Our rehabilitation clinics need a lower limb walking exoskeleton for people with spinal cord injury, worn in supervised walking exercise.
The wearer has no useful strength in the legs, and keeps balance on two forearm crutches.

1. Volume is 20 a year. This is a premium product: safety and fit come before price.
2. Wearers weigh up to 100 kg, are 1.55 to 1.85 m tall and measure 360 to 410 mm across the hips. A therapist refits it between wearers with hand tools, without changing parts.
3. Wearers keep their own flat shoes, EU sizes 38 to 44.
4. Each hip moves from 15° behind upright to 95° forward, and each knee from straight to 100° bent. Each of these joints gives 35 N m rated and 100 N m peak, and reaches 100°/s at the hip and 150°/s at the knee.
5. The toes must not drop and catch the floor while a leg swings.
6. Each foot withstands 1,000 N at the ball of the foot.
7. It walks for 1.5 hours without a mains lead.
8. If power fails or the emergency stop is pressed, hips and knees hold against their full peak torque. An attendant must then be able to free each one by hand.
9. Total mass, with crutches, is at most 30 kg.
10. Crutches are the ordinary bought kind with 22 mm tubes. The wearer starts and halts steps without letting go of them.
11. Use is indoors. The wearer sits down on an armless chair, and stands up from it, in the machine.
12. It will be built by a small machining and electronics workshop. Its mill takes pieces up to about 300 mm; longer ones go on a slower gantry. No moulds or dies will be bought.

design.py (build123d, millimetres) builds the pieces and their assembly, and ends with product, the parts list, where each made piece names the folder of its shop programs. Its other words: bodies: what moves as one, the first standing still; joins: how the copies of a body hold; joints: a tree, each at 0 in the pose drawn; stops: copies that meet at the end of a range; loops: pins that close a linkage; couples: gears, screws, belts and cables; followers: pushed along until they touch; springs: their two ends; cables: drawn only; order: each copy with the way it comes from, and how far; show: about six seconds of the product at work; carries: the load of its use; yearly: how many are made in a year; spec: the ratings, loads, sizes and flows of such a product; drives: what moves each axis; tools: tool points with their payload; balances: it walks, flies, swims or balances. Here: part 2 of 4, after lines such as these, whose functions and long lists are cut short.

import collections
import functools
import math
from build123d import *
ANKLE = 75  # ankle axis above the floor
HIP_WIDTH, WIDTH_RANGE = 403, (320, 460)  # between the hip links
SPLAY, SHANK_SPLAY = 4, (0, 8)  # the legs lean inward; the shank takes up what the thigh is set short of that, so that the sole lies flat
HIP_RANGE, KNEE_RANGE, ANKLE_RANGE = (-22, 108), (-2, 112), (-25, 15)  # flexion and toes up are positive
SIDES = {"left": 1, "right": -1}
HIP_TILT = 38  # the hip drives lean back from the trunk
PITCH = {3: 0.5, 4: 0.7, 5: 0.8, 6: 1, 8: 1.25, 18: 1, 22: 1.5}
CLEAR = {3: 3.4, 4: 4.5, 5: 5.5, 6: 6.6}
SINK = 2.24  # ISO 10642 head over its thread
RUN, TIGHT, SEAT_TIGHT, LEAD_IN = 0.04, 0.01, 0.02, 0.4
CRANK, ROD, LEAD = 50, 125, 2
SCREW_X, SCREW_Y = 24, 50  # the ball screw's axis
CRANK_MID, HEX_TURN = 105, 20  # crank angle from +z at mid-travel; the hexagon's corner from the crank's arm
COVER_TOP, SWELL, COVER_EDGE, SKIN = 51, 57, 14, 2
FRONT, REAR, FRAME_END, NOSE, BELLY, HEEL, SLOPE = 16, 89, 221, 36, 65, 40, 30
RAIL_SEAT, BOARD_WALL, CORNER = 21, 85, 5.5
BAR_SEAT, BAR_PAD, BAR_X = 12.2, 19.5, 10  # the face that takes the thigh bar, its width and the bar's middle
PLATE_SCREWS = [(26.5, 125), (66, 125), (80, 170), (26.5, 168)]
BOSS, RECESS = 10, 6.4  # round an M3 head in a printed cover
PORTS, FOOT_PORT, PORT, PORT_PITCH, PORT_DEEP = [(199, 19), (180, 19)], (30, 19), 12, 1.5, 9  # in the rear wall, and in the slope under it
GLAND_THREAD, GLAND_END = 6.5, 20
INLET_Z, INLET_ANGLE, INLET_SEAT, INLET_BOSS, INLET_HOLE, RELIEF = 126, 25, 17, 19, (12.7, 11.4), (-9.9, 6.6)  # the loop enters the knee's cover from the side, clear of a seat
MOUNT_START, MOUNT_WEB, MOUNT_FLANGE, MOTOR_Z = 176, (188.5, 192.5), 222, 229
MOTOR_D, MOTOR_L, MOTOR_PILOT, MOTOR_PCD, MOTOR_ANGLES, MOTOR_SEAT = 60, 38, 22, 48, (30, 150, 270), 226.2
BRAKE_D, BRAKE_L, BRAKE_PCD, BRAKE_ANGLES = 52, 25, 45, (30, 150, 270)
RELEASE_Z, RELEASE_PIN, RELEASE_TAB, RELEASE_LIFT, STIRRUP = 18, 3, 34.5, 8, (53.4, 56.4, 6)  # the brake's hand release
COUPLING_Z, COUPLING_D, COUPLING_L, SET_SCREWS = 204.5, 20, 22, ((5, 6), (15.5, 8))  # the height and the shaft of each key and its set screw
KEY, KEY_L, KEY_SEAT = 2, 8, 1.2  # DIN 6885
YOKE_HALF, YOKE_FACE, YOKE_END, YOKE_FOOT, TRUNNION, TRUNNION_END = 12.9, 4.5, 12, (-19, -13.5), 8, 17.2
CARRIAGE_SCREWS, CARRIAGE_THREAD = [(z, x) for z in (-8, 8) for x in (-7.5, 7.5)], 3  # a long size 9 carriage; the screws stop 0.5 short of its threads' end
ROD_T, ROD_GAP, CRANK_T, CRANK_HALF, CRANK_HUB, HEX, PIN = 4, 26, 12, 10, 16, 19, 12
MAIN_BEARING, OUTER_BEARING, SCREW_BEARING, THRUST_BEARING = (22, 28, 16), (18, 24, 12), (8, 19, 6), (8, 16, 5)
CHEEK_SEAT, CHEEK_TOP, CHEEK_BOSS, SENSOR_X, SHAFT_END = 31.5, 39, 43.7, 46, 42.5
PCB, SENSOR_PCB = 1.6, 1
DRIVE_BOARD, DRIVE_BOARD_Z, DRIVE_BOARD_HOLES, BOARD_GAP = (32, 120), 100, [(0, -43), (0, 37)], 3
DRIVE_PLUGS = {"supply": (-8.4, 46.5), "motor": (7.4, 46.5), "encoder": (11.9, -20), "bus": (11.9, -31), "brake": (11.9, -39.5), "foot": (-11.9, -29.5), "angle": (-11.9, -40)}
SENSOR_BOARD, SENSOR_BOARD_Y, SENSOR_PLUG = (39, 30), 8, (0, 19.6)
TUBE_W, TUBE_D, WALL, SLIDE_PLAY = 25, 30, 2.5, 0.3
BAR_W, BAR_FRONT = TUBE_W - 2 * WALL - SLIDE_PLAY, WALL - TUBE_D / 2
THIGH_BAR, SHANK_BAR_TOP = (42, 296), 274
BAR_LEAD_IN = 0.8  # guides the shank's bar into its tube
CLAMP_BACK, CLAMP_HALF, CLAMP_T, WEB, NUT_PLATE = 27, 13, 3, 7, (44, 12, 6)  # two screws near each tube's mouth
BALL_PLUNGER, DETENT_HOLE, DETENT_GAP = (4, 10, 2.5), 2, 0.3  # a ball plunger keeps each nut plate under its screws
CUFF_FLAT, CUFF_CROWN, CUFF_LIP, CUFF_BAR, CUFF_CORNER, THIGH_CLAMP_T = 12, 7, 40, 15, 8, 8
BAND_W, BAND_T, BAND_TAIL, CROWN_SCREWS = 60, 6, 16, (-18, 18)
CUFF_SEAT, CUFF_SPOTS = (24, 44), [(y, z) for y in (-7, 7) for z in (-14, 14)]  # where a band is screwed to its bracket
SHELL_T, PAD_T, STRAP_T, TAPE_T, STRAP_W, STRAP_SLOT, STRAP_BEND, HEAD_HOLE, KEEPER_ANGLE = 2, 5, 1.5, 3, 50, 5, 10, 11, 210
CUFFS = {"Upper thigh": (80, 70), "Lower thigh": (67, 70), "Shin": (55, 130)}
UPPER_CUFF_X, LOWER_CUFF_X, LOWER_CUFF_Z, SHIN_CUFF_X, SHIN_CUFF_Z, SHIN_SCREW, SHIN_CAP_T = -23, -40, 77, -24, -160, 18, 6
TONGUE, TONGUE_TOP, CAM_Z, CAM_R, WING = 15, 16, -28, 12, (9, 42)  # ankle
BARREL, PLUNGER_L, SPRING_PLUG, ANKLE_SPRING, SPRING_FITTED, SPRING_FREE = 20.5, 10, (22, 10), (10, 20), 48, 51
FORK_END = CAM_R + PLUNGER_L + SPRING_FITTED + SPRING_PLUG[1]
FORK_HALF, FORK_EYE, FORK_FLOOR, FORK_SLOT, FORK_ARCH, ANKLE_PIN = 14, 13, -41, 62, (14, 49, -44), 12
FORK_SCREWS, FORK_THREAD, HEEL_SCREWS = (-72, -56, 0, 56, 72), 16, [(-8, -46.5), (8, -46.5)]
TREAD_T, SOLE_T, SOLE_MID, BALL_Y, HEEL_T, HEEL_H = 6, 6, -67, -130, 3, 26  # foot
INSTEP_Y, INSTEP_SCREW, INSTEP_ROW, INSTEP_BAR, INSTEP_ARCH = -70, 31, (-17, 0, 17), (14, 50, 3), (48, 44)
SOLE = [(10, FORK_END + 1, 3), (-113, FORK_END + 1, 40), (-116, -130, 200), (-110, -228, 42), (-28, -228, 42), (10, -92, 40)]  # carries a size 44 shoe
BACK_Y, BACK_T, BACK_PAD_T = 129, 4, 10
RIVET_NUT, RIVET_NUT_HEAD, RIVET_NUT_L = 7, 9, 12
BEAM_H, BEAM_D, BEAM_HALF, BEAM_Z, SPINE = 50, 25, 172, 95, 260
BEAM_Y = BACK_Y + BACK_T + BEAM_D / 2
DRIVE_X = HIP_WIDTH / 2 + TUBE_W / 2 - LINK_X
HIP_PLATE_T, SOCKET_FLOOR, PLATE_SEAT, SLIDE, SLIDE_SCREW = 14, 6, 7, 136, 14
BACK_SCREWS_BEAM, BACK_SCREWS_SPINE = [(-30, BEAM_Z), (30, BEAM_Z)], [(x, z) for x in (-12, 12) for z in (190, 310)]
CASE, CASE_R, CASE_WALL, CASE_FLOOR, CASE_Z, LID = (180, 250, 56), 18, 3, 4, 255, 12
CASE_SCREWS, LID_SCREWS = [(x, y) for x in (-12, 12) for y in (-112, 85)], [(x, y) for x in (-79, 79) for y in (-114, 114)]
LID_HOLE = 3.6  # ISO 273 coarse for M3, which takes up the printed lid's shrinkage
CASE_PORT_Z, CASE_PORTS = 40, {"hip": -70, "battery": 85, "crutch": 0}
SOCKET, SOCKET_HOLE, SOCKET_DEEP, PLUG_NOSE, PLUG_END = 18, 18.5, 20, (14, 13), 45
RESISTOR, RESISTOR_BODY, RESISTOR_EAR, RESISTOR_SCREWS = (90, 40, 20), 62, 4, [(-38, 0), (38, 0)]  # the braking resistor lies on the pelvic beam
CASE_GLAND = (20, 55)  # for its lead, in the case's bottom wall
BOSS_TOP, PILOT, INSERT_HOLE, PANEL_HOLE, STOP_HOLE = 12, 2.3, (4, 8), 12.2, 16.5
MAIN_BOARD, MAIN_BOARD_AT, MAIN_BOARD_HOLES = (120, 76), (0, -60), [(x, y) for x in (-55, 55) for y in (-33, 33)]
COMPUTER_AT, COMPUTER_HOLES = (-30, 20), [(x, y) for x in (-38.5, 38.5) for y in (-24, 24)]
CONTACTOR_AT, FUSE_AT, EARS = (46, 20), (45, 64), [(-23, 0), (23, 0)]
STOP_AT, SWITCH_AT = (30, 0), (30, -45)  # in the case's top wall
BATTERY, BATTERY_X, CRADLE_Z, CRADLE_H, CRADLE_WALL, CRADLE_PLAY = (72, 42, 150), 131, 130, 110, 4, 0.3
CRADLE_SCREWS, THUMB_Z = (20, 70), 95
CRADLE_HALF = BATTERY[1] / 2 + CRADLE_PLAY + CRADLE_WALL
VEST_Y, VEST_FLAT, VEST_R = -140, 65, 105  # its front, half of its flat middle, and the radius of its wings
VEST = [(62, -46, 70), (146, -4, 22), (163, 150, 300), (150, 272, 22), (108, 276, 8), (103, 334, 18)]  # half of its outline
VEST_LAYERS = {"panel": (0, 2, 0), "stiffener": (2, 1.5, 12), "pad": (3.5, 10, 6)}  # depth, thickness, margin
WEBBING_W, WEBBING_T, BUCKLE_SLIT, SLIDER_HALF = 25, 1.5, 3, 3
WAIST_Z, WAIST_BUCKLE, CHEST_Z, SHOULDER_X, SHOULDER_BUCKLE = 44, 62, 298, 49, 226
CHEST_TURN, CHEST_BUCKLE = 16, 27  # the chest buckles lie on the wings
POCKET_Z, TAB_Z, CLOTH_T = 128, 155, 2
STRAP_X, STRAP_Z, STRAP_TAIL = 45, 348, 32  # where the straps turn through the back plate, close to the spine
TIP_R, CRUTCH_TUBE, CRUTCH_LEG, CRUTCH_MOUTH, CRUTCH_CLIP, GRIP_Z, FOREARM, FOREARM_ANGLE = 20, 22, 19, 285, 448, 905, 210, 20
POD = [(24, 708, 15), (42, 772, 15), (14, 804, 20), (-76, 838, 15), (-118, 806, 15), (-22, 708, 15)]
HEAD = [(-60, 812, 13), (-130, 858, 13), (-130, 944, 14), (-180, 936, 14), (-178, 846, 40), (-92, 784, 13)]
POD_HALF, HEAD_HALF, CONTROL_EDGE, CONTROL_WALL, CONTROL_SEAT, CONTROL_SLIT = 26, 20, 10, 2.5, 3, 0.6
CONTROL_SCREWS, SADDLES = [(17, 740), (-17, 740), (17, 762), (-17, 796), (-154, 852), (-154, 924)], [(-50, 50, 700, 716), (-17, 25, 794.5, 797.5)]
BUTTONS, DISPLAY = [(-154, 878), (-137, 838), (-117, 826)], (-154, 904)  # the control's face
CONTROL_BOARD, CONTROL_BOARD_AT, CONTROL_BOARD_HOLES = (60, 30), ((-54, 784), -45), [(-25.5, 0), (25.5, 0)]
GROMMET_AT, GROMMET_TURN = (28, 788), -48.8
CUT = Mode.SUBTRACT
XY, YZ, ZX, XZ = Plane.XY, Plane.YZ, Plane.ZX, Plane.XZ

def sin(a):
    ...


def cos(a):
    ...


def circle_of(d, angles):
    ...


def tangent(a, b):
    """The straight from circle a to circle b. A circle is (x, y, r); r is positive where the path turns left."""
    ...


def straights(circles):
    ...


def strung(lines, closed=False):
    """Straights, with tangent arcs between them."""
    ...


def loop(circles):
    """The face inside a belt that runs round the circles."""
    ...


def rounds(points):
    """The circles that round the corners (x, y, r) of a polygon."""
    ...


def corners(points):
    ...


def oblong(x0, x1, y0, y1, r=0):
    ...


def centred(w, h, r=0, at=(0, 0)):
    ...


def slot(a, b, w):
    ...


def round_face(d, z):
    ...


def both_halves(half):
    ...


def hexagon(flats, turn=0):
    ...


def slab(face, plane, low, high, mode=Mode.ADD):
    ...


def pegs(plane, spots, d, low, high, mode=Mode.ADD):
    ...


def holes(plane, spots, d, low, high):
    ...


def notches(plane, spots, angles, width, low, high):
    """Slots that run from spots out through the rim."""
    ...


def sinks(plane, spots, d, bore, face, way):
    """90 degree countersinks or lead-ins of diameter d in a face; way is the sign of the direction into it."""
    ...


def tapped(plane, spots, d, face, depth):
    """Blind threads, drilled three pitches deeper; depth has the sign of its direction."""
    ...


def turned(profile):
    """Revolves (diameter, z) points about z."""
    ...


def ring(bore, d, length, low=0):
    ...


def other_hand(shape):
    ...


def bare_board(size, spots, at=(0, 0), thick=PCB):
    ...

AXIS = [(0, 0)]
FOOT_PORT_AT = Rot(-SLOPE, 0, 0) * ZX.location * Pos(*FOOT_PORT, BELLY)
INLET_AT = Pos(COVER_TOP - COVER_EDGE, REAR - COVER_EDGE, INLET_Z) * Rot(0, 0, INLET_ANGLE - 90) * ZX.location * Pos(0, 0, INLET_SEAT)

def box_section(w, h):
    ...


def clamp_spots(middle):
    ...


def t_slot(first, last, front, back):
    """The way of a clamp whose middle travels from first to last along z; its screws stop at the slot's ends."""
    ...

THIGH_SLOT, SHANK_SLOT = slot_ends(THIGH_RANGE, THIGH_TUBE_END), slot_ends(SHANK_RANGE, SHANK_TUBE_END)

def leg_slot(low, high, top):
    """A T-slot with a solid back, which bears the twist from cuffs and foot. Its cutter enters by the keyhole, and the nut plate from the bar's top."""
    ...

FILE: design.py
def stop_wing(way, angle):
    """Root and tip of a wing whose underside lies flat on the fork when the ankle has turned by the angle."""
    barrel = -CAM_Z - FORK_HALF
    return [(way * (s * cos(angle) + (barrel - r) * sin(angle)), s * sin(angle) - (barrel - r) * cos(angle), r) for s, r in zip(WING, (-CORNER, 3))][::way]


def make_shank_bar():
    """Ends in a tongue with the pivot's bush, a cam between the ankle's plungers, and two wings that are its stops."""
    half, root = BAR_W / 2, TONGUE_TOP + 12
    stem = [(BAR_SEAT + CORNER, root, -CORNER), (BAR_SEAT - 2, SHANK_BAR_TOP - 2, 2), (BAR_FRONT + 2, SHANK_BAR_TOP - 2, 2), (BAR_FRONT - CORNER, root, -CORNER)]
    with BuildPart() as part:
        slab(loop([(0, CAM_Z, CAM_R), *stop_wing(1, -ANKLE_RANGE[0]), *stem, *stop_wing(-1, ANKLE_RANGE[1])]), YZ, -half, half)
        for x in (-half, TONGUE / 2):
            slab(oblong(-FORK_END, FORK_END, FORK_FLOOR, TONGUE_TOP), YZ, x, x + half - TONGUE / 2, CUT)
        holes(YZ, AXIS, ANKLE_PIN + 2, -half, half)  # H7 seat of a wrapped bush
        sinks(YZ, AXIS, ANKLE_PIN + 2 + 2 * LEAD_IN, ANKLE_PIN + 2, TONGUE / 2, -1)
        leg_slot(*SHANK_SLOT, SHANK_BAR_TOP)
        with BuildSketch(ZX.offset(BAR_FRONT)):
            with Locations((SHANK_BAR_TOP, -half), (SHANK_BAR_TOP, half)):
                RegularPolygon(BAR_LEAD_IN, 4)
        extrude(amount=BAR_SEAT - BAR_FRONT, mode=CUT)
    return part.part


def make_nut_plate():
    length, width, thick = NUT_PLATE
    with BuildPart() as part:
        slab(slot(((width - length) / 2, 0), ((length - width) / 2, 0), width), XY, 0, thick)
        holes(XY, clamp_spots(0), 6, 0, thick)
        holes(XY, AXIS, BALL_PLUNGER[0], 0, thick)
    return part.part


def make_ball_plunger():
    d, length, ball = BALL_PLUNGER
    with BuildPart() as part:
        turned([(0, -length), (d - 1, -length), (d, 0.5 - length), (d, -0.5), (d - 1, 0), (0, 0)])
        with Locations((0, 0, DETENT_GAP - ball / 2)):
            Sphere(ball / 2)
        slab(hexagon(d / 2), XY, -length, 2 - length, CUT)
    return part.part


def make_clamp_plate():
    with BuildPart() as part:
        slab(centred(46, 19, 5), XY, 0, CLAMP_T)
        holes(XY, clamp_spots(0), CLEAR[6], 0, CLAMP_T)
    return part.part


def make_thigh_clamp():
    """The thigh's clamp plate, which also carries the upper cuff."""
    face, back = -TUBE_D / 2, CUFF_SEAT[0] / 2
    with BuildPart() as part:
        slab(oblong(-24, 24, UPPER_CUFF_X, 11, 5), ZX, face - THIGH_CLAMP_T, back)
        slab(oblong(-30, 30, -TUBE_W / 2 - 0.2, 20), ZX, face, back, CUT)
        holes(ZX, clamp_spots(0), CLEAR[6], face - THIGH_CLAMP_T, face)
        holes(YZ, CUFF_SPOTS, 5, UPPER_CUFF_X, 0)
    return part.part


def make_cuff_spacer():
    with BuildPart() as part:
        slab(centred(*CUFF_SEAT, 4), YZ, LOWER_CUFF_X, -BAR_W / 2)
        holes(YZ, CUFF_SPOTS, CLEAR[5], LOWER_CUFF_X, 0)
    return part.part


def shin_outline():
    return oblong(-CUFF_SEAT[1] / 2, CUFF_SEAT[1] / 2, SHIN_CUFF_X, -SHIN_CUFF_X, 3)


SHIN_SPOTS = [(0, -SHIN_SCREW), (0, SHIN_SCREW)]


def make_shin_clamp():
    face = 0.5 - TUBE_D / 2
    with BuildPart() as part:
        slab(shin_outline(), ZX, face, TUBE_D / 2 + 5)
        slab(centred(50, TUBE_W + 0.5), ZX, face, TUBE_D / 2, CUT)
        tapped(ZX, SHIN_SPOTS, 5, face, 12)
        holes(YZ, CUFF_SPOTS, 5, SHIN_CUFF_X, 0)
    return part.part


def make_shin_clamp_cap():
    with BuildPart() as part:
        slab(shin_outline(), XY, 0, SHIN_CAP_T)
        holes(XY, SHIN_SPOTS, CLEAR[5], 0, SHIN_CAP_T)
    return part.part


def make_lead_tie():  # holds the foot sensor's lead behind the shank tube
    x, y = TUBE_W / 2 - WALL, TUBE_D / 2 - WALL
    circles = [(x, -y, WALL), (x, y, WALL), (0, TUBE_D / 2 + 1.5, 1.6), (-x, y, WALL), (-x, -y, WALL)]
    with BuildPart() as part:
        slab(loop([(a, b, r + 1) for a, b, r in circles]) - loop(circles), XY, -5, 5)
    return part.part


def make_thigh_tie():
    with BuildPart() as part:
        slab(centred(TUBE_W + 1, TUBE_D + 1, WALL + 0.5) - centred(TUBE_W, TUBE_D, WALL), XY, -5, 5)
    return part.part


# ================================================================ straps, pads and shells: one strip each, bent along a path in YZ
# holes: (which straight, distance along it, across, diameter). slotted: a strap's slot near each end
Strip = collections.namedtuple("Strip", "path width thick holes corner slotted", defaults=((), 0, False))


def end_at(point):
    return (point.X, point.Y, 0)


def cuff_strips(name):
    """A cuff stands on its bracket's face, y = 0. Band, shell and pad go round +z. The band carries the load and ends at the crown;
    the shell's free half is springy, and opens or closes to the leg. The strap goes round -z, through the far slot and back on itself."""
    r, high = CUFFS[name]
    middle, half, layer = BAND_T + r, STRAP_T / 2, STRAP_T + TAPE_T

    def bow(radius, end=BAND_TAIL):
        return [(middle - radius, -end, 0), *[(middle + y, CUFF_FLAT + CUFF_CROWN, CUFF_CROWN - radius) for y in (-CUFF_CROWN, CUFF_CROWN)], (middle + radius, -end, 0)]

    def screws(start, root, crown):
        return [(0, start + z, x, root) for z, x in CUFF_SPOTS] + [(1, CUFF_CROWN, x, crown) for x in CROWN_SCREWS]

    def way_back(off):
        far, leg, near = [(y, z, -radius - off) for y, z, radius in reversed(across)]
        return far, leg, end_at(tangent(leg, near)[1])

    hook = [(BAND_T + TAPE_T + half, -CUFF_LIP, 0), (BAND_T + TAPE_T / 2, CUFF_BAR - CUFF_LIP, layer / 2)]
    across = [(BAND_T - half + STRAP_BEND, -CUFF_LIP, STRAP_BEND), (middle, -CUFF_FLAT, r + half - layer), (middle + r + half - layer - STRAP_BEND, -CUFF_LIP, STRAP_BEND)]
    turn, (far, *tape) = (middle + r - TAPE_T / 2, CUFF_BAR - CUFF_LIP, -layer / 2), way_back(layer / 2)
    band = [*bow(r + BAND_T / 2)[:2], (middle + CUFF_FLAT, CUFF_FLAT + r + BAND_T / 2, 0)]
    return {f"{name} band": Strip(band, BAND_W, BAND_T, screws(BAND_TAIL, CLEAR[5], 4), CUFF_CORNER),
            f"{name} shell": Strip(bow(r - SHELL_T / 2, CUFF_LIP), high, SHELL_T, screws(CUFF_LIP, HEAD_HOLE, CLEAR[4]), CUFF_CORNER, True),
            f"{name} pad": Strip(bow(r - SHELL_T - PAD_T / 2), high, PAD_T, screws(BAND_TAIL, HEAD_HOLE, HEAD_HOLE - 2), CUFF_CORNER),
            f"{name} strap": Strip([*hook, *across, turn, *way_back(layer)], STRAP_W, STRAP_T),
            f"{name} tape": Strip([end_at(tangent(far, tape[0])[0]), *tape], STRAP_W, TAPE_T)}


def instep_strips():
    """Two halves, each clamped under a bar, that lap over the shoe on hook-and-loop tape; y is outboard."""
    (z, r), low, edge = INSTEP_ARCH, TREAD_T + SOLE_T + STRAP_T / 2, INSTEP_BAR[0] / 2
    layer, punched = STRAP_T + TAPE_T, [(0, edge, x, CLEAR[3]) for x in INSTEP_ROW]

    def lap_end(way, radius):
        return (way * (radius + 2) * cos(45), z + (radius - 2) * sin(45), 0)

    def half(way, radius):
        path = [(way * (INSTEP_SCREW - edge), low, 0), (way * (INSTEP_SCREW + edge), low + 5, way * 5), (0, z, way * radius), lap_end(-way, radius)]
        return Strip(path, STRAP_W, STRAP_T, punched)

    tape = r + layer / 2
    return {"Instep strap": half(-1, r), "Instep flap": half(1, r + layer), "Instep tape": Strip([lap_end(1, tape), (0, z, tape), lap_end(-1, tape)], STRAP_W, TAPE_T)}


CHEST_BUCKLE_AT = Pos(VEST_FLAT, VEST_Y + VEST_R, 0) * Rot(0, 0, CHEST_TURN) * Pos(CHEST_BUCKLE, -VEST_R, 0)


def harness_strips():
    half, buckle, back = WEBBING_T / 2, VEST_Y - BUCKLE_SLIT, BACK_Y - WEBBING_T / 2
    turn = (half + BACK_T + SLIDER_HALF) / 2
    tail = [(100, back - 80, 80), (STRAP_X, back + turn, -turn), (STRAP_X + STRAP_TAIL, back + 2 * turn, 0)]
    plug, ribs = [(CHEST_BUCKLE_AT * Pos(x, y - BUCKLE_SLIT, 0)).position for x, y in ((10, 0), (22, 45))]
    chest, shoulder, under = (buckle + 60, 335, -60), (back - 115, 372, -115), half + 5
    start = tangent((*chest[:2], chest[2] + under), (*shoulder[:2], shoulder[2] + under))[0]
    return {"Waist strap": Strip([(WAIST_BUCKLE + 10, buckle, 0), (81, buckle + 102, 102), *tail], WEBBING_W, WEBBING_T),
            "Chest strap": Strip([(plug.X, plug.Y, 0), (ribs.X, ribs.Y, 45), *tail], WEBBING_W, WEBBING_T),
            "Shoulder strap": Strip([(buckle, SHOULDER_BUCKLE + 10, 0), chest, shoulder, (back + turn, STRAP_Z, turn), (back + 2 * turn, STRAP_Z + STRAP_TAIL, 0)], WEBBING_W, WEBBING_T),
            "Shoulder pad": Strip([(start.X, start.Y, 0), (*shoulder[:2], shoulder[2] + under), (back - under, 360, 0)], 58, 10),
            "Heel cup": Strip([(HEEL_T / 2, -30, 0), (HEEL_T / 2 + 48, 30, -48), (HEEL_T / 2 + 96, 5, 0)], HEEL_H, HEEL_T, [(0, 30 + y, 0, CLEAR[5]) for y, _ in HEEL_SCREWS], CUFF_CORNER)}


STRIPS = {**{k: v for name in CUFFS for k, v in cuff_strips(name).items()}, **instep_strips(), **harness_strips()}


def strip_section(path, thick):
    left, right = [straights([(x, y, r + off) for x, y, r in path]) for off in (-thick / 2, thick / 2)]
    ends = [Edge.make_line(left[0][0], right[0][0]), Edge.make_line(left[-1][1], right[-1][1])]
    return Face(Wire.combine([*strung(left), *strung(right), *ends])[0])


def strip(name):
    path, width, thick, punched, corner, slotted = STRIPS[name]
    lines = straights(path)

    def across(k, s):
        p, q = lines[k]
        way = (q - p).normalized()
        at = (p if s > 0 else q) + way * s
        return Plane((0, at.X, at.Y), (1, 0, 0), (0, -way.Y, way.X))

    with BuildPart() as part:
        slab(strip_section(path, thick), YZ, -width / 2, width / 2)
        if corner:
            fillet([part.edges().sort_by_distance((x, end.X, end.Y))[0] for end in (lines[0][0], lines[-1][1]) for x in (-width / 2, width / 2)], corner)
        for k, s, x, d in punched:
            holes(across(k, s), [(x, 0)], d, -thick, thick)
        if slotted:
            for k, way in ((0, 1), (-1, -1)):
                slab(slot((-STRAP_W / 2, 0), (STRAP_W / 2, 0), STRAP_SLOT), across(k, way * (CUFF_BAR + STRAP_SLOT / 2)), -thick, thick, CUT)
    return part.part


def make_upper_thigh_band():
    return strip("Upper thigh band")


def make_upper_thigh_shell():
    return strip("Upper thigh shell")


def make_upper_thigh_pad():
    return strip("Upper thigh pad")


def make_upper_thigh_strap():
    return strip("Upper thigh strap")


def make_lower_thigh_band():
    return strip("Lower thigh band")


def make_lower_thigh_shell():
    return strip("Lower thigh shell")


def make_lower_thigh_pad():
    return strip("Lower thigh pad")


def make_lower_thigh_strap():
    return strip("Lower thigh strap")


def make_shin_shell():
    return strip("Shin shell")


def make_shin_pad():
    return strip("Shin pad")


def make_shin_strap():
    return strip("Shin strap")


def make_shin_band():
    return strip("Shin band")


def make_waist_strap():
    return strip("Waist strap")


def make_chest_strap():
    return strip("Chest strap")


def make_shoulder_strap():
    return strip("Shoulder strap")


def make_shoulder_pad():
    return strip("Shoulder pad")


def make_instep_strap():
    return strip("Instep strap")


def make_instep_flap():
    return strip("Instep flap")


def make_heel_cup():
    return strip("Heel cup")


def make_strap_keeper():
    inside = (STRAP_W, 2 * STRAP_T + TAPE_T + 0.3)
    with BuildPart() as part:
        slab(centred(*[size + 2 * STRAP_T for size in inside], STRAP_T) - centred(*inside), XZ, -5, 5)
    return part.part


# ================================================================ vest
def vest_outline(margin):
    """The vest seen from the front, drawn in by a margin."""
    return loop([(x, z, r - margin) for x, z, r in rounds(both_halves(VEST))])


def vest_layer(name):
    """Flat over the breastbone, with wings that curve round the ribs; y = 0 is the vest's front."""
    depth, thick, margin = VEST_LAYERS[name]
    prism = Solid.extrude(XZ.offset(1) * vest_outline(margin), (0, VEST_R, 0))
    bow = Edge.make_circle(VEST_R - depth, Plane((VEST_FLAT, VEST_R, -100)), -90, -5)
    face = (Face.extrude(bow, (0, 0, 500)) & prism).faces()[0]
    wing = Solid.thicken(face, math.copysign(thick, face.normal_at().Y))
    with BuildPart() as part:
        slab(vest_outline(margin), XZ, -depth - thick, -depth)
        slab(centred(2 * VEST_FLAT, 100), XY, -100, 400, Mode.INTERSECT)
        add([wing, wing.mirror(YZ)])
    return part.part


def make_vest_panel():
    return vest_layer("panel")


def make_vest_stiffener():
    return vest_layer("stiffener")


def make_vest_pad():
    return vest_layer("pad")


def flat_piece(face, thick):
    with BuildPart() as part:
        slab(face, XY, 0, thick)
    return part.part


def make_vest_pocket():
    return flat_piece(centred(124, 100, 10), CLOTH_T)


def make_vest_patch():
    return flat_piece(centred(62, 28, 3), CLOTH_T)


def make_vest_tab():
    return flat_piece(centred(38, 22, 3), CLOTH_T)


def make_buckle_socket():
    with BuildPart() as part:
        slab(oblong(-15.5, 15.5, -31, 0, 3), XY, 0, 8)
        slab(oblong(-14, 14, -21, 0), XY, 1.4, 6.6, CUT)
        holes(XY, [(-19, -13), (19, -13)], 16, 0, 8)
        slab(centred(26, 3.5, at=(0, -26)), XY, 0, 8, CUT)
    return part.part


def make_buckle_plug():
    with BuildPart() as part:
        slab(oblong(-15.5, 15.5, 0, 18, 3), XY, 0, 8)
        slab(corners(both_halves([(2, -19, 0), (2, -1, 0), (10, -1, 0), (10, -19, 0), (15, -15, 0), (15, -8, 0), (12.5, -7, 0), (12.5, 1, 0)])), XY, 1.5, 6.5)
        slab(centred(26, 3.5, at=(0, 6)), XY, 0, 8, CUT)
        slab(oblong(-13, 13, 10, 18), XY, BUCKLE_SLIT - WEBBING_T / 2, BUCKLE_SLIT + WEBBING_T / 2, CUT)  # the strap's turn round the bar
    return part.part


def make_strap_adjuster():
    with BuildPart() as part:
        slab(centred(32, 26, 4), XY, -SLIDER_HALF, SLIDER_HALF)
        slab(centred(26, 30), XY, -WEBBING_T / 2, WEBBING_T / 2, CUT)
        for y in (-5.5, 5.5):
            slab(centred(26, 6, at=(0, y)), XY, -SLIDER_HALF, SLIDER_HALF, CUT)
    return part.part


# ================================================================ ankle and foot
ANKLE_ON_FOOT, SOLE_TOP = Pos(0, 0, ANKLE) * Rot(0, SPLAY, 0), TREAD_T + SOLE_T
FORK_SPOTS = [((SOLE_TOP - ANKLE) * sin(SPLAY) / cos(SPLAY), y) for y in FORK_SCREWS]
INSTEP_BARS = [(SOLE_MID + x, INSTEP_Y) for x in (-INSTEP_SCREW, INSTEP_SCREW)]
INSTEP_SPOTS = [(x, y + along) for x, y in INSTEP_BARS for along in INSTEP_ROW]


def make_ankle_fork():
    """A barrel for two springs on three legs, which stiffens the footplate. Each plunger rests on a shoulder, so that its preload holds the foot level."""
    floor, top = Plane(ANKLE_ON_FOOT.inverse()), CAM_Z + FORK_HALF
    (inner, outer, under), (thread, plug) = FORK_ARCH, SPRING_PLUG
    side = [(inner, -ANKLE, 0), (inner + CORNER, under - CORNER, -CORNER), (outer - CORNER, under - CORNER, -CORNER), (outer, -ANKLE, 0), (FORK_END, -ANKLE, 0),
            (FORK_END - 2, top - 2, 2), (FORK_EYE + 9, top + CORNER, -CORNER)]
    with BuildPart() as part:
        slab(loop([*side, (0, 0, FORK_EYE), *both_halves(side)[len(side):]]), YZ, -FORK_HALF, FORK_HALF)
        split(bisect_by=floor.offset(SOLE_TOP))
        slab(centred(TONGUE + 0.4, FORK_SLOT, 6.2), XY, FORK_FLOOR, FORK_EYE, CUT)
        for way in (1, -1):
            holes(ZX, [(CAM_Z, 0)], BARREL, way * CAM_R, way * FORK_END)
            holes(ZX, [(CAM_Z, 0)], thread, way * (FORK_END - plug - 2 * PITCH[thread]), way * FORK_END)  # M22 x 1.5
        holes(YZ, AXIS, ANKLE_PIN - SEAT_TIGHT, -FORK_HALF, FORK_HALF)
        holes(YZ, HEEL_SCREWS, 5, -FORK_HALF, FORK_HALF)
        tapped(floor, FORK_SPOTS, 6, SOLE_TOP, FORK_THREAD)
    return part.part


def plunger_profile():
    d, spigot = BARREL - 0.2, ANKLE_SPRING[0] - 0.5
    return [(spigot - 2, PLUNGER_L + 6), (spigot, PLUNGER_L + 5), (spigot, PLUNGER_L), (d - 0.6, PLUNGER_L), (d, PLUNGER_L - 0.3), (d, 0)]


def make_ankle_plunger():
    profile = plunger_profile()
    with BuildPart() as part:
        turned([(0, profile[0][1]), *profile, (0, 0)])
    return part.part


def make_ankle_spring():
    """Holds 8 N m before the foot moves, and 1.3 N m more for each degree."""
    return ring(*ANKLE_SPRING, SPRING_FITTED)


def make_spring_plug():
    d, length = SPRING_PLUG
    with BuildPart() as part:
        turned([(0, 0), (d - 1.5, 0), (d, 0.75), (d, length - 0.75), (d - 1.5, length), (0, length)])
        slab(hexagon(10), XY, length - 5, length, CUT)
    return part.part


def make_left_footplate():
    with BuildPart() as part:
        slab(corners(SOLE), XY, TREAD_T, SOLE_TOP)
        holes(XY, FORK_SPOTS, CLEAR[6], TREAD_T, SOLE_TOP)
        sinks(XY, FORK_SPOTS, 6 * SINK, CLEAR[6], TREAD_T, 1)
        holes(XY, INSTEP_SPOTS, 3, TREAD_T, SOLE_TOP)
    return part.part


def make_right_footplate():
    return other_hand(make_left_footplate())


def make_tread():
    """The same cut serves both feet, turned over."""
    with BuildPart() as part:
        slab(corners(SOLE), YZ, -TREAD_T / 2, TREAD_T / 2)
        holes(YZ, FORK_SPOTS, 8, -TREAD_T, TREAD_T)
    return part.part


def make_instep_bar():
    (wide, length, thick), spots = INSTEP_BAR, [(0, y) for y in INSTEP_ROW]
    with BuildPart() as part:
        slab(centred(wide, length, 3), XY, 0, thick)
        holes(XY, spots, CLEAR[3], 0, thick)
        sinks(XY, spots, 3 * SINK, CLEAR[3], thick, -1)
    return part.part


def make_foot_sensor():
    return flat_piece(corners(both_halves([(34, -180, 28), (38, -100, 10), (12, -100, 3), (12, -40, 3), (34, -40, 10), (32, 66, 28)])), 4.5)


# ================================================================ back unit
def rivet_nut_holes(spots, way):
    """Seats of countersunk M5 rivet nuts in the front (1) or rear (-1) wall of the back's tubes."""
    holes(XZ, spots, RIVET_NUT, 0, way * BEAM_D)
    sinks(XZ, spots, RIVET_NUT_HEAD, RIVET_NUT, way * BEAM_D / 2, -way)


def make_rivet_nut():
    with BuildPart() as part:
        turned([(5.6, 0), (RIVET_NUT_HEAD, 0), (RIVET_NUT, (RIVET_NUT - RIVET_NUT_HEAD) / 2), (RIVET_NUT, -RIVET_NUT_L), (5, -RIVET_NUT_L), (5, -RIVET_NUT_L / 2), (5.6, -RIVET_NUT_L / 2)])
    return part.part


def make_pelvic_beam():
    with BuildPart() as part:
        slab(box_section(BEAM_D, BEAM_H), YZ, -BEAM_HALF, BEAM_HALF)
        holes(XZ, clamp_spots(BEAM_HALF - CLAMP_BACK) + clamp_spots(CLAMP_BACK - BEAM_HALF), CLEAR[6], -BEAM_D, 0)
        holes(XZ, [(way * (BEAM_HALF - CLAMP_BACK), 0) for way in (1, -1)], DETENT_HOLE, 0, BEAM_D)
        rivet_nut_holes([(x, 0) for x, _ in BACK_SCREWS_BEAM], 1)
        rivet_nut_holes(RESISTOR_SCREWS, -1)
    return part.part


SPINE_Z = BEAM_Z + BEAM_H / 2


def make_spine():
    with BuildPart() as part:
        slab(box_section(BEAM_H, BEAM_D), XY, 0, SPINE)
        rivet_nut_holes([(x, z - SPINE_Z) for x, z in BACK_SCREWS_SPINE], 1)
        rivet_nut_holes([(x, CASE_Z + y - SPINE_Z) for x, y in CASE_SCREWS], -1)
    return part.part


def make_spine_cap():
    with BuildPart() as part:
        slab(centred(BEAM_H, BEAM_D, WALL), XY, 0, 3)
        slab(centred(BEAM_H - 2 * WALL, BEAM_D - 2 * WALL, 1) - centred(BEAM_H - 9, BEAM_D - 9), XY, -12, 0)
    return part.part


def make_width_slide():
    """z runs inboard from the end that sits in the hip plate; the clamp lies on -y."""
    front, back, half = WALL - BEAM_D / 2, BEAM_D / 2 - WALL - SLIDE_PLAY, (BEAM_H - SLIDE_PLAY) / 2 - WALL
    clamp = DRIVE_X - SOCKET_FLOOR - BEAM_HALF + CLAMP_BACK
    with BuildPart() as part:
        slab(corners([(0, -half, 0), (SLIDE, -half, 3), (SLIDE, half, 3), (0, half, 0)]), ZX, front, back)
        t_slot(*[clamp + (width - HIP_WIDTH) / 2 for width in WIDTH_RANGE], front, back)
        tapped(XY, [(-SLIDE_SCREW, 0), (SLIDE_SCREW, 0)], 6, 0, 16)
    return part.part


def on_trunk(y, z):
    """A place on a hip drive, measured from the pelvic beam's axis."""
    return y * cos(HIP_TILT) + z * sin(HIP_TILT) - BEAM_Y, z * cos(HIP_TILT) - y * sin(HIP_TILT) - BEAM_Z


def make_left_hip_plate():
    screws, ends = [on_trunk(*spot) for spot in PLATE_SCREWS], [(0, -SLIDE_SCREW), (0, SLIDE_SCREW)]
    front, back, half = WALL + SLIDE_PLAY - BEAM_D / 2 - 0.05, BEAM_D / 2 - WALL + 0.05, (BEAM_H - SLIDE_PLAY) / 2 - WALL + 0.05
    with BuildPart() as part:
        slab(loop([*[(*spot, 9) for spot in screws[:3]], (9, 22, 9), (*screws[3], 9)]), YZ, -HIP_PLATE_T, 0)
        slab(oblong(front, back, -half, half), YZ, -HIP_PLATE_T, -SOCKET_FLOOR, CUT)
        holes(YZ, [(y, z) for y in (front + 1.4, back - 1.4) for z in (1.4 - half, half - 1.4)], 5, -HIP_PLATE_T, -SOCKET_FLOOR)  # corner reliefs
        holes(YZ, screws + ends, CLEAR[6], -HIP_PLATE_T, 0)
        holes(YZ, screws, 11, -HIP_PLATE_T, -PLATE_SEAT)
        sinks(YZ, ends, 6 * SINK, CLEAR[6], 0, -1)
    return part.part


def make_right_hip_plate():
    return other_hand(make_left_hip_plate())


BACK_THREADS = [(s * BATTERY_X, CRADLE_Z + z) for s in (1, -1) for z in CRADLE_SCREWS]

def make_back_plate():
    x, top, half = STRAP_X - STRAP_SLOT / 2, STRAP_Z - STRAP_SLOT / 2, WEBBING_W / 2
    with BuildPart() as part:
        slab(corners(both_halves([(171, 22, 14), (171, 322, 20), (75, 384, 30)])), XY, 0, BACK_T)
        for s in (1, -1):
            slab(centred(48, 130, 14, (s * 62, 200)), XY, 0, BACK_T, CUT)
            slab(slot((s * SHOULDER_X - half, top), (s * SHOULDER_X + half, top), STRAP_SLOT), XY, 0, BACK_T, CUT)
            for z in (WAIST_Z, CHEST_Z):
                slab(slot((s * x, z - half), (s * x, z + half), STRAP_SLOT), XY, 0, BACK_T, CUT)
        holes(XY, BACK_SCREWS_BEAM + BACK_SCREWS_SPINE, CLEAR[5], 0, BACK_T)
        holes(XY, BACK_THREADS, 4, 0, BACK_T)
    return part.part


def make_back_pad():
    x, gap = STRAP_X - 8, WEBBING_W / 2 + 3
    half = [(x, 28, 8), (x, WAIST_Z + gap, 6), (140, WAIST_Z + gap, 20), (140, CHEST_Z - gap, 20), (x, CHEST_Z - gap, 6), (x, CHEST_Z + gap, 6), (122, CHEST_Z + gap, 10), (122, 338, 10)]
    with BuildPart() as part:
        slab(corners(both_halves(half)), XY, 0, BACK_PAD_T)
        holes(XY, BACK_SCREWS_BEAM + BACK_SCREWS_SPINE, HEAD_HOLE, 0, BACK_PAD_T)
    return part.part


def case_outline(inset=0):
    return centred(CASE[0] - 2 * inset, CASE[1] - 2 * inset, CASE_R - inset)


def shifted(spots, at):
    return [(x + at[0], y + at[1]) for x, y in spots]


CASE_BOSSES = shifted(MAIN_BOARD_HOLES, MAIN_BOARD_AT) + shifted(COMPUTER_HOLES, COMPUTER_AT) + shifted(EARS, CONTACTOR_AT) + shifted(EARS, FUSE_AT)
CASE_SOCKETS = [(side, y) for side in SIDES for name, y in CASE_PORTS.items() if name != "crutch" or side == "right"]


def make_case():
    """z points to the rear and y up."""
    wide, high, deep = CASE
    x, y, (sx, sy) = wide / 2 - CASE_WALL - 7, high / 2 - CASE_WALL - 7, LID_SCREWS[-1]
    corner = [(x, sy - 14, 7), (sx, sy, -6), (sx - 14, y, 7)]
    with BuildPart() as part:
        slab(case_outline(), XY, 0, deep)
        slab(loop(both_halves([(a, -b, r) for a, b, r in reversed(corner)] + corner)), XY, CASE_FLOOR, deep, CUT)
        holes(XY, LID_SCREWS, INSERT_HOLE[0], deep - INSERT_HOLE[1], deep)
        pegs(XY, CASE_BOSSES, 7, 0, BOSS_TOP)
        holes(XY, CASE_BOSSES, PILOT, CASE_FLOOR - 1, BOSS_TOP)
        holes(XY, CASE_SCREWS, CLEAR[5], 0, CASE_FLOOR)
        for side, level in CASE_SOCKETS:
            holes(YZ, [(level, CASE_PORT_Z)], SOCKET_HOLE, 0, -SIDES[side] * wide)  # panel hole of a size 3 push-pull socket
        holes(ZX, [CASE_GLAND], PANEL_HOLE, -high, CASE_WALL - high / 2)
        holes(ZX, [STOP_AT], STOP_HOLE, high / 2 - CASE_WALL, high)  # panel hole of a 16 mm emergency stop
        holes(ZX, [SWITCH_AT], PANEL_HOLE, high / 2 - CASE_WALL, high)
    return part.part


def pillow(face, plane, high, edge):
    with BuildPart() as part:
        slab(face, plane, 0, high)
        fillet(part.edges().group_by(Axis(plane.origin, plane.z_dir))[-1], edge)
    return part.part


def make_case_lid():
    outward = (225, 135, -45, 45)
    with BuildPart() as room:
        add(pillow(case_outline(CASE_WALL), XY, LID - SKIN, 7))
        notches(XY, LID_SCREWS, outward, BOSS, 0, LID)
    with BuildPart() as part:
        add(pillow(case_outline(), XY, LID, 9))
        add(room.part, mode=CUT)
        holes(XY, LID_SCREWS, LID_HOLE, 0, LID)
        notches(XY, LID_SCREWS, outward, RECESS, 4, LID)
        for y in (*range(-95, -60, 8), *range(63, 100, 8)):
            slab(slot((-40, y), (40, y), 3), XY, 0, LID, CUT)
    return part.part


def make_battery_cradle():
    wide, deep = [size + 2 * CRADLE_PLAY for size in BATTERY[:2]]
    spots = [(z, 0) for z in CRADLE_SCREWS]
    with BuildPart() as part:
        slab(centred(wide + 2 * CRADLE_WALL, 2 * CRADLE_HALF, 11), XY, 0, CRADLE_H)
        slab(centred(wide, deep, 8), XY, CRADLE_WALL, CRADLE_H, CUT)
        chamfer(part.faces().sort_by(Axis.Z)[-1].inner_wires()[0].edges(), 1)
        holes(ZX, spots, CLEAR[4], -CRADLE_HALF, 0)
        sinks(ZX, spots, 4 * SINK, CLEAR[4], -deep / 2, -1)
        holes(ZX, spots, 10, 0, CRADLE_HALF)  # for the screws and their key
        holes(ZX, [(THUMB_Z, 0)], CLEAR[6], 0, CRADLE_HALF)
    return part.part


def make_main_board():
    return bare_board(MAIN_BOARD, MAIN_BOARD_HOLES)


def make_battery():
    with BuildPart() as part:
        add(pillow(centred(*BATTERY[:2], 8), XY, BATTERY[2], 5))
        holes(ZX, [(THUMB_Z - CRADLE_WALL, 0)], 5, BATTERY[1] / 2 - 8, BATTERY[1] / 2)
    return part.part


def make_thumb_screw():
    with BuildPart() as part:
        turned([(0, -10), (5, -10), (5, 0), (20, 0), (20, 3.5), (19, 4), (0, 4)])
    return part.part


def make_computer():
    with BuildPart() as part:
        add(bare_board((85, 56), COMPUTER_HOLES))
        slab(centred(30, 30, 1), XY, PCB, 10)
        slab(centred(51, 5, at=(0, -24)), XY, PCB, 10)
        slab(centred(18, 32, at=(-33, 0)), XY, PCB, 16)
    return part.part


def eared_box(wide, deep, high):
    with BuildPart() as part:
        slab(centred(54, 12, 3), XY, 0, PCB)
        slab(centred(wide, deep, 2), XY, 0, high)
        holes(XY, EARS, 3.2, 0, PCB)
    return part.part


def make_braking_resistor():
    length, wide, high = RESISTOR
    with BuildPart() as part:
        slab(centred(length, wide, 3), XY, 0, RESISTOR_EAR)
        slab(centred(RESISTOR_BODY, wide), XY, 0, high)
        for y in range(-15, 16, 6):
            slab(centred(length, 2.5, at=(0, y)), XY, high - 2, high, CUT)
        holes(XY, RESISTOR_SCREWS, CLEAR[5], 0, RESISTOR_EAR)
    return part.part


def make_emergency_stop():
    with BuildPart() as part:
        turned([(0, -34), (15.5, -34), (15.5, -10), (16, -10), (16, 0), (20, 0), (20, 5), (12, 5), (12, 13), (30, 13), (30, 22), (24, 26), (0, 27)])
    return part.part


def make_panel_button():
    with BuildPart() as part:
        turned([(0, -18), (10, -18), (10, -11), (12, -11), (12, 0), (14, 0), (14, 1), (13, 1.5), (9, 1.5), (9, 2.5), (0, 2.5)])
    return part.part


# ================================================================ crutches and their control
FOREARM_AT = Pos(0, 0, GRIP_Z + 15) * Rot(-FOREARM_ANGLE, 0, 0)
GRIP_AT = Plane(Pos(0, 0, GRIP_Z) * Rot(100, 0, 0))


def crutch_line(start, reach):
    end = (FOREARM_AT * Pos(0, 0, reach)).position
    return YZ * Wire.combine(strung(straights(rounds([(0, start, 0), (0, GRIP_Z + 15, 70), (end.Y, end.Z, 0)]))))[0]


def make_crutch_tube():
    with BuildPart() as part:
        sweep(round_face(CRUTCH_TUBE, CRUTCH_MOUTH) - round_face(CRUTCH_LEG + 0.2, CRUTCH_MOUTH), crutch_line(CRUTCH_MOUTH, FOREARM))
        holes(YZ, [(0, CRUTCH_CLIP + 25 * k) for k in range(-5, 4)], 6, -20, 20)
    return part.part


def make_crutch_leg():
    with BuildPart() as part:
        add(ring(CRUTCH_LEG - 2.6, CRUTCH_LEG, CRUTCH_CLIP + 40))
        holes(YZ, [(0, CRUTCH_CLIP)], 6, -20, 20)
    return part.part


def make_crutch_clip():
    with BuildPart() as part:
        add(ring(CRUTCH_TUBE, 28, 14, CRUTCH_CLIP - 7))
        pegs(YZ, [(0, CRUTCH_CLIP)], 6, -17, 17)
    return part.part


def make_crutch_tip():
    with BuildPart() as part:
        Sphere(TIP_R, arc_size2=0, align=None)
        turned([(0, 0), (2 * TIP_R, 0), (28, 22), (26, 45), (0, 45)])
        holes(XY, AXIS, CRUTCH_LEG, 0, 45)
    return part.part


def make_crutch_handle():
    line = crutch_line(GRIP_Z - 70, 45)
    with BuildPart() as part:
        sweep(round_face(30, GRIP_Z - 70), line)
        pegs(GRIP_AT, AXIS, 20, 0, 110)
        sweep(round_face(CRUTCH_TUBE, GRIP_Z - 70), line, mode=CUT)
    return part.part


def make_crutch_grip():
    with BuildPart() as part:
        with BuildSketch(XZ):
            with BuildLine():
                Polyline((16, 22), (10, 22), (10, 110), (0, 110), (0, 122), (16, 122))
                Spline((16, 122), (20, 116), (16.5, 102), (18, 65), (15.5, 34), (16, 22))
            make_face()
        revolve(axis=Axis.Z)
    return part.part


def make_crutch_cuff():
    """An open ring on a socket; z = 0 is the tube's end."""
    with BuildPart() as part:
        pegs(XY, [(0, -66)], 108, -20, 22)
        pegs(XY, AXIS, 29, -45, 12)
        holes(XY, [(0, -66)], 101, -20, 22)
        slab(oblong(-9, 9, -130, -66), XY, -20, 22, CUT)
        holes(XY, AXIS, CRUTCH_TUBE, -45, 0)
    return part.part


def make_crutch_tie():
    with BuildPart() as part:
        slab(corners([(-10, -9, 0), (-10, 9, 0), (-40, -7, 1)]), XZ, -1, 1)
        pegs(XY, AXIS, CRUTCH_TUBE + 4, -10, 10)
        holes(XY, AXIS, CRUTCH_TUBE, -10, 10)
    return part.part


GROMMET = Pos(0, *GROMMET_AT) * Rot(GROMMET_TURN, 0, 0)
CONTROL_BOARD_PLACE = YZ.location * Pos(*CONTROL_BOARD_AT[0], BOSS_TOP - POD_HALF) * Rot(0, 0, CONTROL_BOARD_AT[1])


def control_body(inset):
    """Half of the pod on the tube, and of the head that stands before the hand."""
    with BuildPart() as part:
        for points, half in ((POD, POD_HALF), (HEAD, HEAD_HALF)):
            add(pillow(loop([(y, z, r - inset) for y, z, r in rounds(points)]), YZ, half - inset, CONTROL_EDGE - inset))
    return part.part


@functools.cache
def control_half():
    with BuildPart() as room:
        add(control_body(CONTROL_WALL))
        holes(YZ, CONTROL_SCREWS, BOSS, 0, POD_HALF)
        for saddle in SADDLES:
            slab(oblong(*saddle), YZ, 0, POD_HALF, CUT)
    with BuildPart() as part:
        add(control_body(0))
        add(room.part, mode=CUT)
        split(bisect_by=YZ.offset(CONTROL_SLIT / 2))
        holes(XY, AXIS, CRUTCH_TUBE, 650, GRIP_Z)  # grips the 22 mm crutch tube
        holes(Plane(GROMMET), AXIS, 12, -CONTROL_WALL - 1, 1)
    return part.part


def make_control_face_shell():
    with BuildPart() as part:
        add(control_half())
        holes(YZ, CONTROL_SCREWS, PILOT, 0, 9)
        holes(YZ, BUTTONS, PANEL_HOLE, HEAD_HALF - CONTROL_WALL - 1, POD_HALF)
        slab(centred(23, 15, 1, DISPLAY), YZ, HEAD_HALF - CONTROL_WALL - 1, HEAD_HALF, CUT)
    return part.part


def make_control_back_shell():
    board = Plane(CONTROL_BOARD_PLACE)
    with BuildPart() as part:
        add(other_hand(control_half()))
        holes(YZ, CONTROL_SCREWS, 3.2, -POD_HALF, 0)
        holes(YZ, CONTROL_SCREWS, RECESS, -POD_HALF, -CONTROL_SEAT)
        pegs(board, CONTROL_BOARD_HOLES, 7, 1 - BOSS_TOP, 0)
        holes(board, CONTROL_BOARD_HOLES, PILOT, -9, 0)
    return part.part


def make_control_board():
    return bare_board(CONTROL_BOARD, CONTROL_BOARD_HOLES)


def make_grommet():
    with BuildPart() as part:
        turned([(8, -CONTROL_WALL - 2), (16, -CONTROL_WALL - 2), (16, -CONTROL_WALL), (12, -CONTROL_WALL), (12, 0), (16, 0), (15, 3), (10.5, 18), (8, 18)])
    return part.part


# ================================================================ putting it together
class Frame:
    """A place laid out for the left side; on the right it is mirrored. A shared piece is symmetric about its own YZ, or is turned round."""

    def __init__(self, place, side="left"):
        self.place, self.side = place, side

    def __mul__(self, other):
        return Frame(self.place * (other.location if isinstance(other, Plane) else other), self.side)

    def handed(self, turn):
        return self * turn if self.side == "right" else self

    def point(self, *p):
        x, y, z = (self.place * Pos(*p)).position
        return Vector(SIDES[self.side] * x, y, z)

    def way(self, *v):
        return (self.point(*v) - self.point(0, 0, 0)).normalized()

    def axis(self, *v):
        return self.way(*v) * SIDES[self.side]

    def location(self):
        return Plane(self.point(0, 0, 0), self.axis(1, 0, 0), self.way(0, 0, 1)).location


X, Y, Z, IN, FORWARD, DOWN, ORIGIN = (1, 0, 0), (0, 1, 0), (0, 0, 1), (-1, 0, 0), (0, -1, 0), (0, 0, -1), (0, 0, 0)
OVER, ABOUT = Rot(0, 180, 0), Rot(0, 0, 180)
PAIR, CORES = [(-1.25, "red rubber"), (1.25, "black rubber")], ("red rubber", "black rubber", "grey rubber", "grey rubber")
PLACES, BODIES = {}, {"pelvis": []}
ORDER, JOINS, JOINTS, STOPS, LOOPS, COUPLES, FOLLOWERS, SPRINGS, DRIVES, WIRING, LIMB_LOADS, PEAK_LOADS = [], [], [], [], [], [], [], [], [], [], [], []


def up(z):
    return Pos(0, 0, z)


def copy(piece, body, frame):
    PLACES.setdefault(piece, []).append(frame.location())
    BODIES.setdefault(body, []).append(name := f"{piece}-{len(PLACES[piece])}")
    return name


class Bench:
    """Steps of assembly: of the whole product, or of a named group that is built aside."""

    def __init__(self, name=None):
        self.name, self.steps = name, [] if name else ORDER

    def step(self, names, way, travel=60):
        first = not any("put" in step for step in self.steps)
        self.steps.append({"put": names} if first else {"put": names, "from": way, "travel": travel})
        return names

    def put(self, piece, body, frame, way=Z, travel=60, **joins):
        name, = self.step([copy(piece, body, frame)], frame.way(*way), travel)
        JOINS.extend([name, other, kind] for kind, other in joins.items())
        return name

    def unit(self, parts, frame, way=Z, travel=60):
        return self.step([copy(piece, body, frame) for piece, body in parts.items()], frame.way(*way), travel)

    def bearing(self, number, fixed, moving, frame, way, seat):
        cup, _ = self.unit({f"Bearing {number} cup": fixed, f"Bearing {number} needles": moving}, frame, way)
        JOINS.append([cup, seat, "press"])

    def fit(self, piece, body, frame, spots, level, way=1, travel=None):
        """Screws, pins or spacers at spots of a frame, coming from its +z or -z."""
        places = [frame * Pos(*spot, level) * (OVER if way < 0 else Location()) for spot in spots]
        return self.step([copy(piece, body, place) for place in places], frame.way(0, 0, way), travel or float(piece.rpartition("x")[2]) + 2)

    def lay(self, piece, body, frame, how="threaded", **joins):
        self.steps.append({"put": [name := copy(piece, body, frame)], "in_place": how})
        JOINS.extend([name, other, kind] for kind, other in joins.items())
        return name

    def take(self, group, way, travel):
        ORDER.append({"group": group.name, "steps": group.steps})
        self.step([f"@{group.name}"], way, travel)


def joint(name, kind, on, moves, frame, axis, limits=None, drawn=0, **more):
    JOINTS.append({"name": name, "type": kind, "on": on, "moves": moves, "at": frame.point(*ORIGIN), "axis": frame.axis(*axis) if kind == "hinge" else frame.way(*axis),
                   **({"range": [end - drawn for end in limits]} if limits else {}), **more})


def stopped_by(*pair):
    STOPS.extend({"joint": JOINTS[-1]["name"], "at": end, "between": list(pair)} for end in JOINTS[-1]["range"])


def run(body, frame, *points):
    """Points of a cable on one body: (x, y, z), or (x, y, z, direction)."""
    return [[body, frame.point(*p[:3]), frame.way(*p[3]) if len(p) > 3 else None] for p in points]


def beside(point, x):
    return (point[0] + x, *point[1:])


def cable(d, through, finish="black rubber"):
    for before, point, after in zip(through, through[1:], through[2:]):
        point[2] = point[2] or ((point[1] - before[1]).normalized() + (after[1] - point[1]).normalized()).normalized()
    WIRING.append({"d": d, "finish": finish, "through": through})


def nut_height(crank):
    return CRANK * cos(crank) + math.sqrt(ROD ** 2 - (SCREW_Y - CRANK * sin(crank)) ** 2)


def build_cartridge(name, at, fixed, moving, crank, travel):
    """Guide, ball screw, bearings, coupling, motor, brake, rods and crank."""
    bench, spindle, keyed = Bench(f"{name} cartridge"), Bench(f"{name} mount"), Bench(f"{name} motor")
    slider, rotor, rods, release = f"{name} nut", f"{name} screw", f"{name} rods", f"{name} brake release"
    line = at * Pos(SCREW_X, SCREW_Y, 0)
    yoke, mount, motor = line * up(nut_height(crank)), line * Rot(0, 0, -90), line * up(MOTOR_Z)
    bench.step([copy("Guide rail", fixed, line), copy("Carriage", slider, yoke)], None)
    bench.put("Nut yoke", slider, yoke, Y)
    bench.fit("Cap screw M3x8", slider, yoke * ZX, CARRIAGE_SCREWS, YOKE_FOOT[1])
    ball_screw, ball_nut = bench.step([copy("Ball screw", rotor, mount), copy("Ball nut", slider, yoke * up(-YOKE_FACE))], at.way(*DOWN), 200)

    thrust = {"Thrust bearing race": fixed, "Thrust bearing washer": rotor}
    spindle.put("Screw mount", fixed, mount)
    spindle.unit(thrust, mount * up(MOUNT_WEB[0] - THRUST_BEARING[2]), DOWN)
    spindle.put("Thrust spacer", rotor, mount * up(MOUNT_START + SCREW_BEARING[2]), DOWN)
    spindle.unit({"Bearing 698 outer ring": fixed, "Bearing 698 inner ring": rotor}, mount * up(MOUNT_START), DOWN)
    bench.take(spindle, at.way(*Z), 60)
    bench.unit(thrust, mount * up(MOUNT_WEB[1] + THRUST_BEARING[2]) * OVER, DOWN)
    bench.put("Locknut", rotor, mount * up(MOUNT_WEB[1] + THRUST_BEARING[2]))
    drive = keyed.step([copy("Motor", fixed, motor), copy("Motor rotor", rotor, mount * up(MOTOR_Z))], None)
    for group, (z, shaft) in zip((bench, keyed), SET_SCREWS):
        group.fit("Key", rotor, mount * ZX, [(COUPLING_Z + z, 0)], shaft / 2 - KEY_SEAT, travel=20)
    bench.put("Coupling", rotor, mount * up(COUPLING_Z))
    bench.take(keyed, at.way(*Z), 60)
    for x, y in circle_of(MOTOR_PCD, MOTOR_ANGLES):
        bench.steps.append({"put": [copy("Cap screw M4x8", fixed, mount * Pos(x, y, MOTOR_SEAT) * OVER)], "path": [mount.way(*DOWN) * 15, mount.way(0, y, 0) * 50]})
    for z, shaft in SET_SCREWS:
        bench.fit("Set screw M4x5", rotor, mount * ZX, [(COUPLING_Z + z, 0)], shaft / 2 - KEY_SEAT + KEY + 5)
    stirrup = motor * up(MOTOR_L + RELEASE_Z)
    brake, _, tab = bench.step([copy("Brake", fixed, motor * up(MOTOR_L)), copy("Brake disc", rotor, mount * up(MOTOR_Z + MOTOR_L)), copy("Brake lever", release, stirrup)], at.way(*Z))
    bench.fit("Button screw M3x30", fixed, motor, circle_of(BRAKE_PCD, BRAKE_ANGLES), MOTOR_L + BRAKE_L)

    arm = at * Pos(SCREW_X, 0, 0) * Rot(-crank, 0, 0)
    lean = math.degrees(math.asin((SCREW_Y - CRANK * sin(crank)) / ROD))
    pin = arm * up(CRANK) * Rot(crank - lean, 0, 0) * YZ
    for k, side in enumerate((pin * OVER, pin)):
        rod = Bench(f"{name} rod {k + 1}")
        eye = rod.put("Rod", rods, side * up(ROD_GAP / 2))
        rod.put("Rod bush", rods, side * Pos(0, ROD, ROD_GAP / 2), press=eye)
        bench.take(rod, side.way(*Z), 60)
        if not k:
            bench.put("Crank pin", rods, pin)
            lever = Bench(f"{name} crank")
            hub = lever.put("Crank", moving, arm)
            lever.put("Pivot bush", moving, pin * up(-CRANK_T / 2), press=hub)
            bench.take(lever, at.way(*X), 60)
        bench.fit("Flanged screw M5x10", rods, side, AXIS, ROD_GAP / 2 + ROD_T)
        bench.fit("Flanged screw M5x6", slider, side, [(0, ROD)], TRUNNION_END)

    joint(rods, "hinge", moving, rods, pin, Z)
    joint(slider, "slide", fixed, slider, yoke, Z, [nut_height(CRANK_MID + way * travel / 2) for way in (1, -1)], nut_height(crank))
    joint(rotor, "hinge", fixed, rotor, mount * up(MOUNT_START), Z)
    joint(release, "hinge", fixed, release, stirrup, X, (0, RELEASE_LIFT), holds_by=[brake, tab])
    LOOPS.append({"between": [rods, slider], "at": yoke.point(*ORIGIN), "axis": at.way(*X)})
    COUPLES.append({"follows": rotor, "drive": slider, "ratio": -360 / LEAD * SIDES[at.side], "between": [ball_screw, ball_nut], "unit": True})
    return bench, hub, drive


def wire_drive(kind, at, body):
    side, back, face = SIDES[at.side], REAR - GLAND_THREAD, BOARD_WALL - BOARD_GAP - PCB
    x, z = [{name: middle + way * spot[k] for name, spot in DRIVE_PLUGS.items()} for k, (middle, way) in enumerate(((SCREW_X, side), (DRIVE_BOARD_Z, 1)))]
    (upper, port), (lower, _) = PORTS

    def into(name, way):
        """Along the board, over its parts, and into an upright socket."""
        return [(x[name], 71, z[name] - 9 * way[2], way), (x[name], face, z[name], Y)]

    def down_to(name):
        return [(x[name], 71, 150, DOWN), *into(name, DOWN)]

    for dx, finish in PAIR:
        pole, pin = port - side * dx, x["supply"] - 2 * side * dx
        if kind == "Hip":
            feed = run(body, at, (pole, back, upper, FORWARD), ((pole + pin) / 2, 69, 184))
        else:
            feed = run(body, at * INLET_AT, (dx, 0, RELIEF[0], DOWN)) + run(body, at, (28 + dx, 69, INLET_Z + 14), (pin + 11 * side, 67, 168, Z), (pin + 5.5 * side, 72.7, 176), (pin, face - 2, 168, DOWN))
        cable(2.5, feed + run(body, at, (pin, face - 2, z["supply"], DOWN)), finish)
        brake = [(SCREW_X + 11, SCREW_Y + 23.5, 279, Y), (35, 82.5, 266, DOWN), (35, 83.5, 230, DOWN), (38, 81, 219), (43, 73, 200), (41, 71, 182), *down_to("brake")]
        cable(1, run(body, at, *[beside(point, 0.4 * dx) for point in brake]), finish)
    if kind == "Hip":  # the leg's cores pass on to the knee, and the hip's own are spliced to them
        cable(1.5, run(body, at, (port, back, upper, FORWARD), ((port + x["bus"]) / 2, 69, 184), *down_to("bus")), "grey rubber")
        through = [(port, back, lower, FORWARD), (port, back - (upper - lower) / 2, (upper + lower) / 2, Z), (port, back, upper, Y)]
        for d, dx, finish in [*[(2.5, dx - 0.7, finish) for dx, finish in PAIR], (1.5, 2.6, "grey rubber")]:
            cable(d, run(body, at, *[beside(point, -side * dx) for point in through]), finish)
    else:
        cable(1.5, run(body, at * INLET_AT, (0, 2.2, RELIEF[0], DOWN)) + run(body, at, (35, 72, INLET_Z - 10, DOWN), *into("bus", DOWN)), "grey rubber")
        cable(1.5, run(body, at * FOOT_PORT_AT, (0, 0, -GLAND_THREAD, DOWN), (5, 0, -GLAND_THREAD - 5, X)) + run(body, at, (x["foot"], 70, 32), *into("foot", Z)), "grey rubber")
    cable(4, run(body, at, (SCREW_X, 84, MOTOR_Z + 4, (0, -1, -3)), (SCREW_X, 76.3, FRAME_END), (SCREW_X + 2, 72.5, 204), ((30 + x["motor"]) / 2, 73, 176), (x["motor"], face - 2, z["motor"], DOWN)))
    cable(2, run(body, at, (SCREW_X + 4, 83.5, MOTOR_Z + 4, (0, -1, -3)), (SCREW_X + 4, 77, FRAME_END), (31, 73, 204), (32, 72, 186), *down_to("encoder")), "grey rubber")
    sensor, over_rod = at * Rot(-CRANK_MID, 0, 0) * YZ, SENSOR_X + 0.5
    cable(1.5, run(body, sensor, (*SENSOR_PLUG, SENSOR_X - 1.5, Y)) + run(body, at, (over_rod, 34, -5), (over_rod, 55, 14), (41, 69, 27), *into("angle", Z)), "grey rubber")
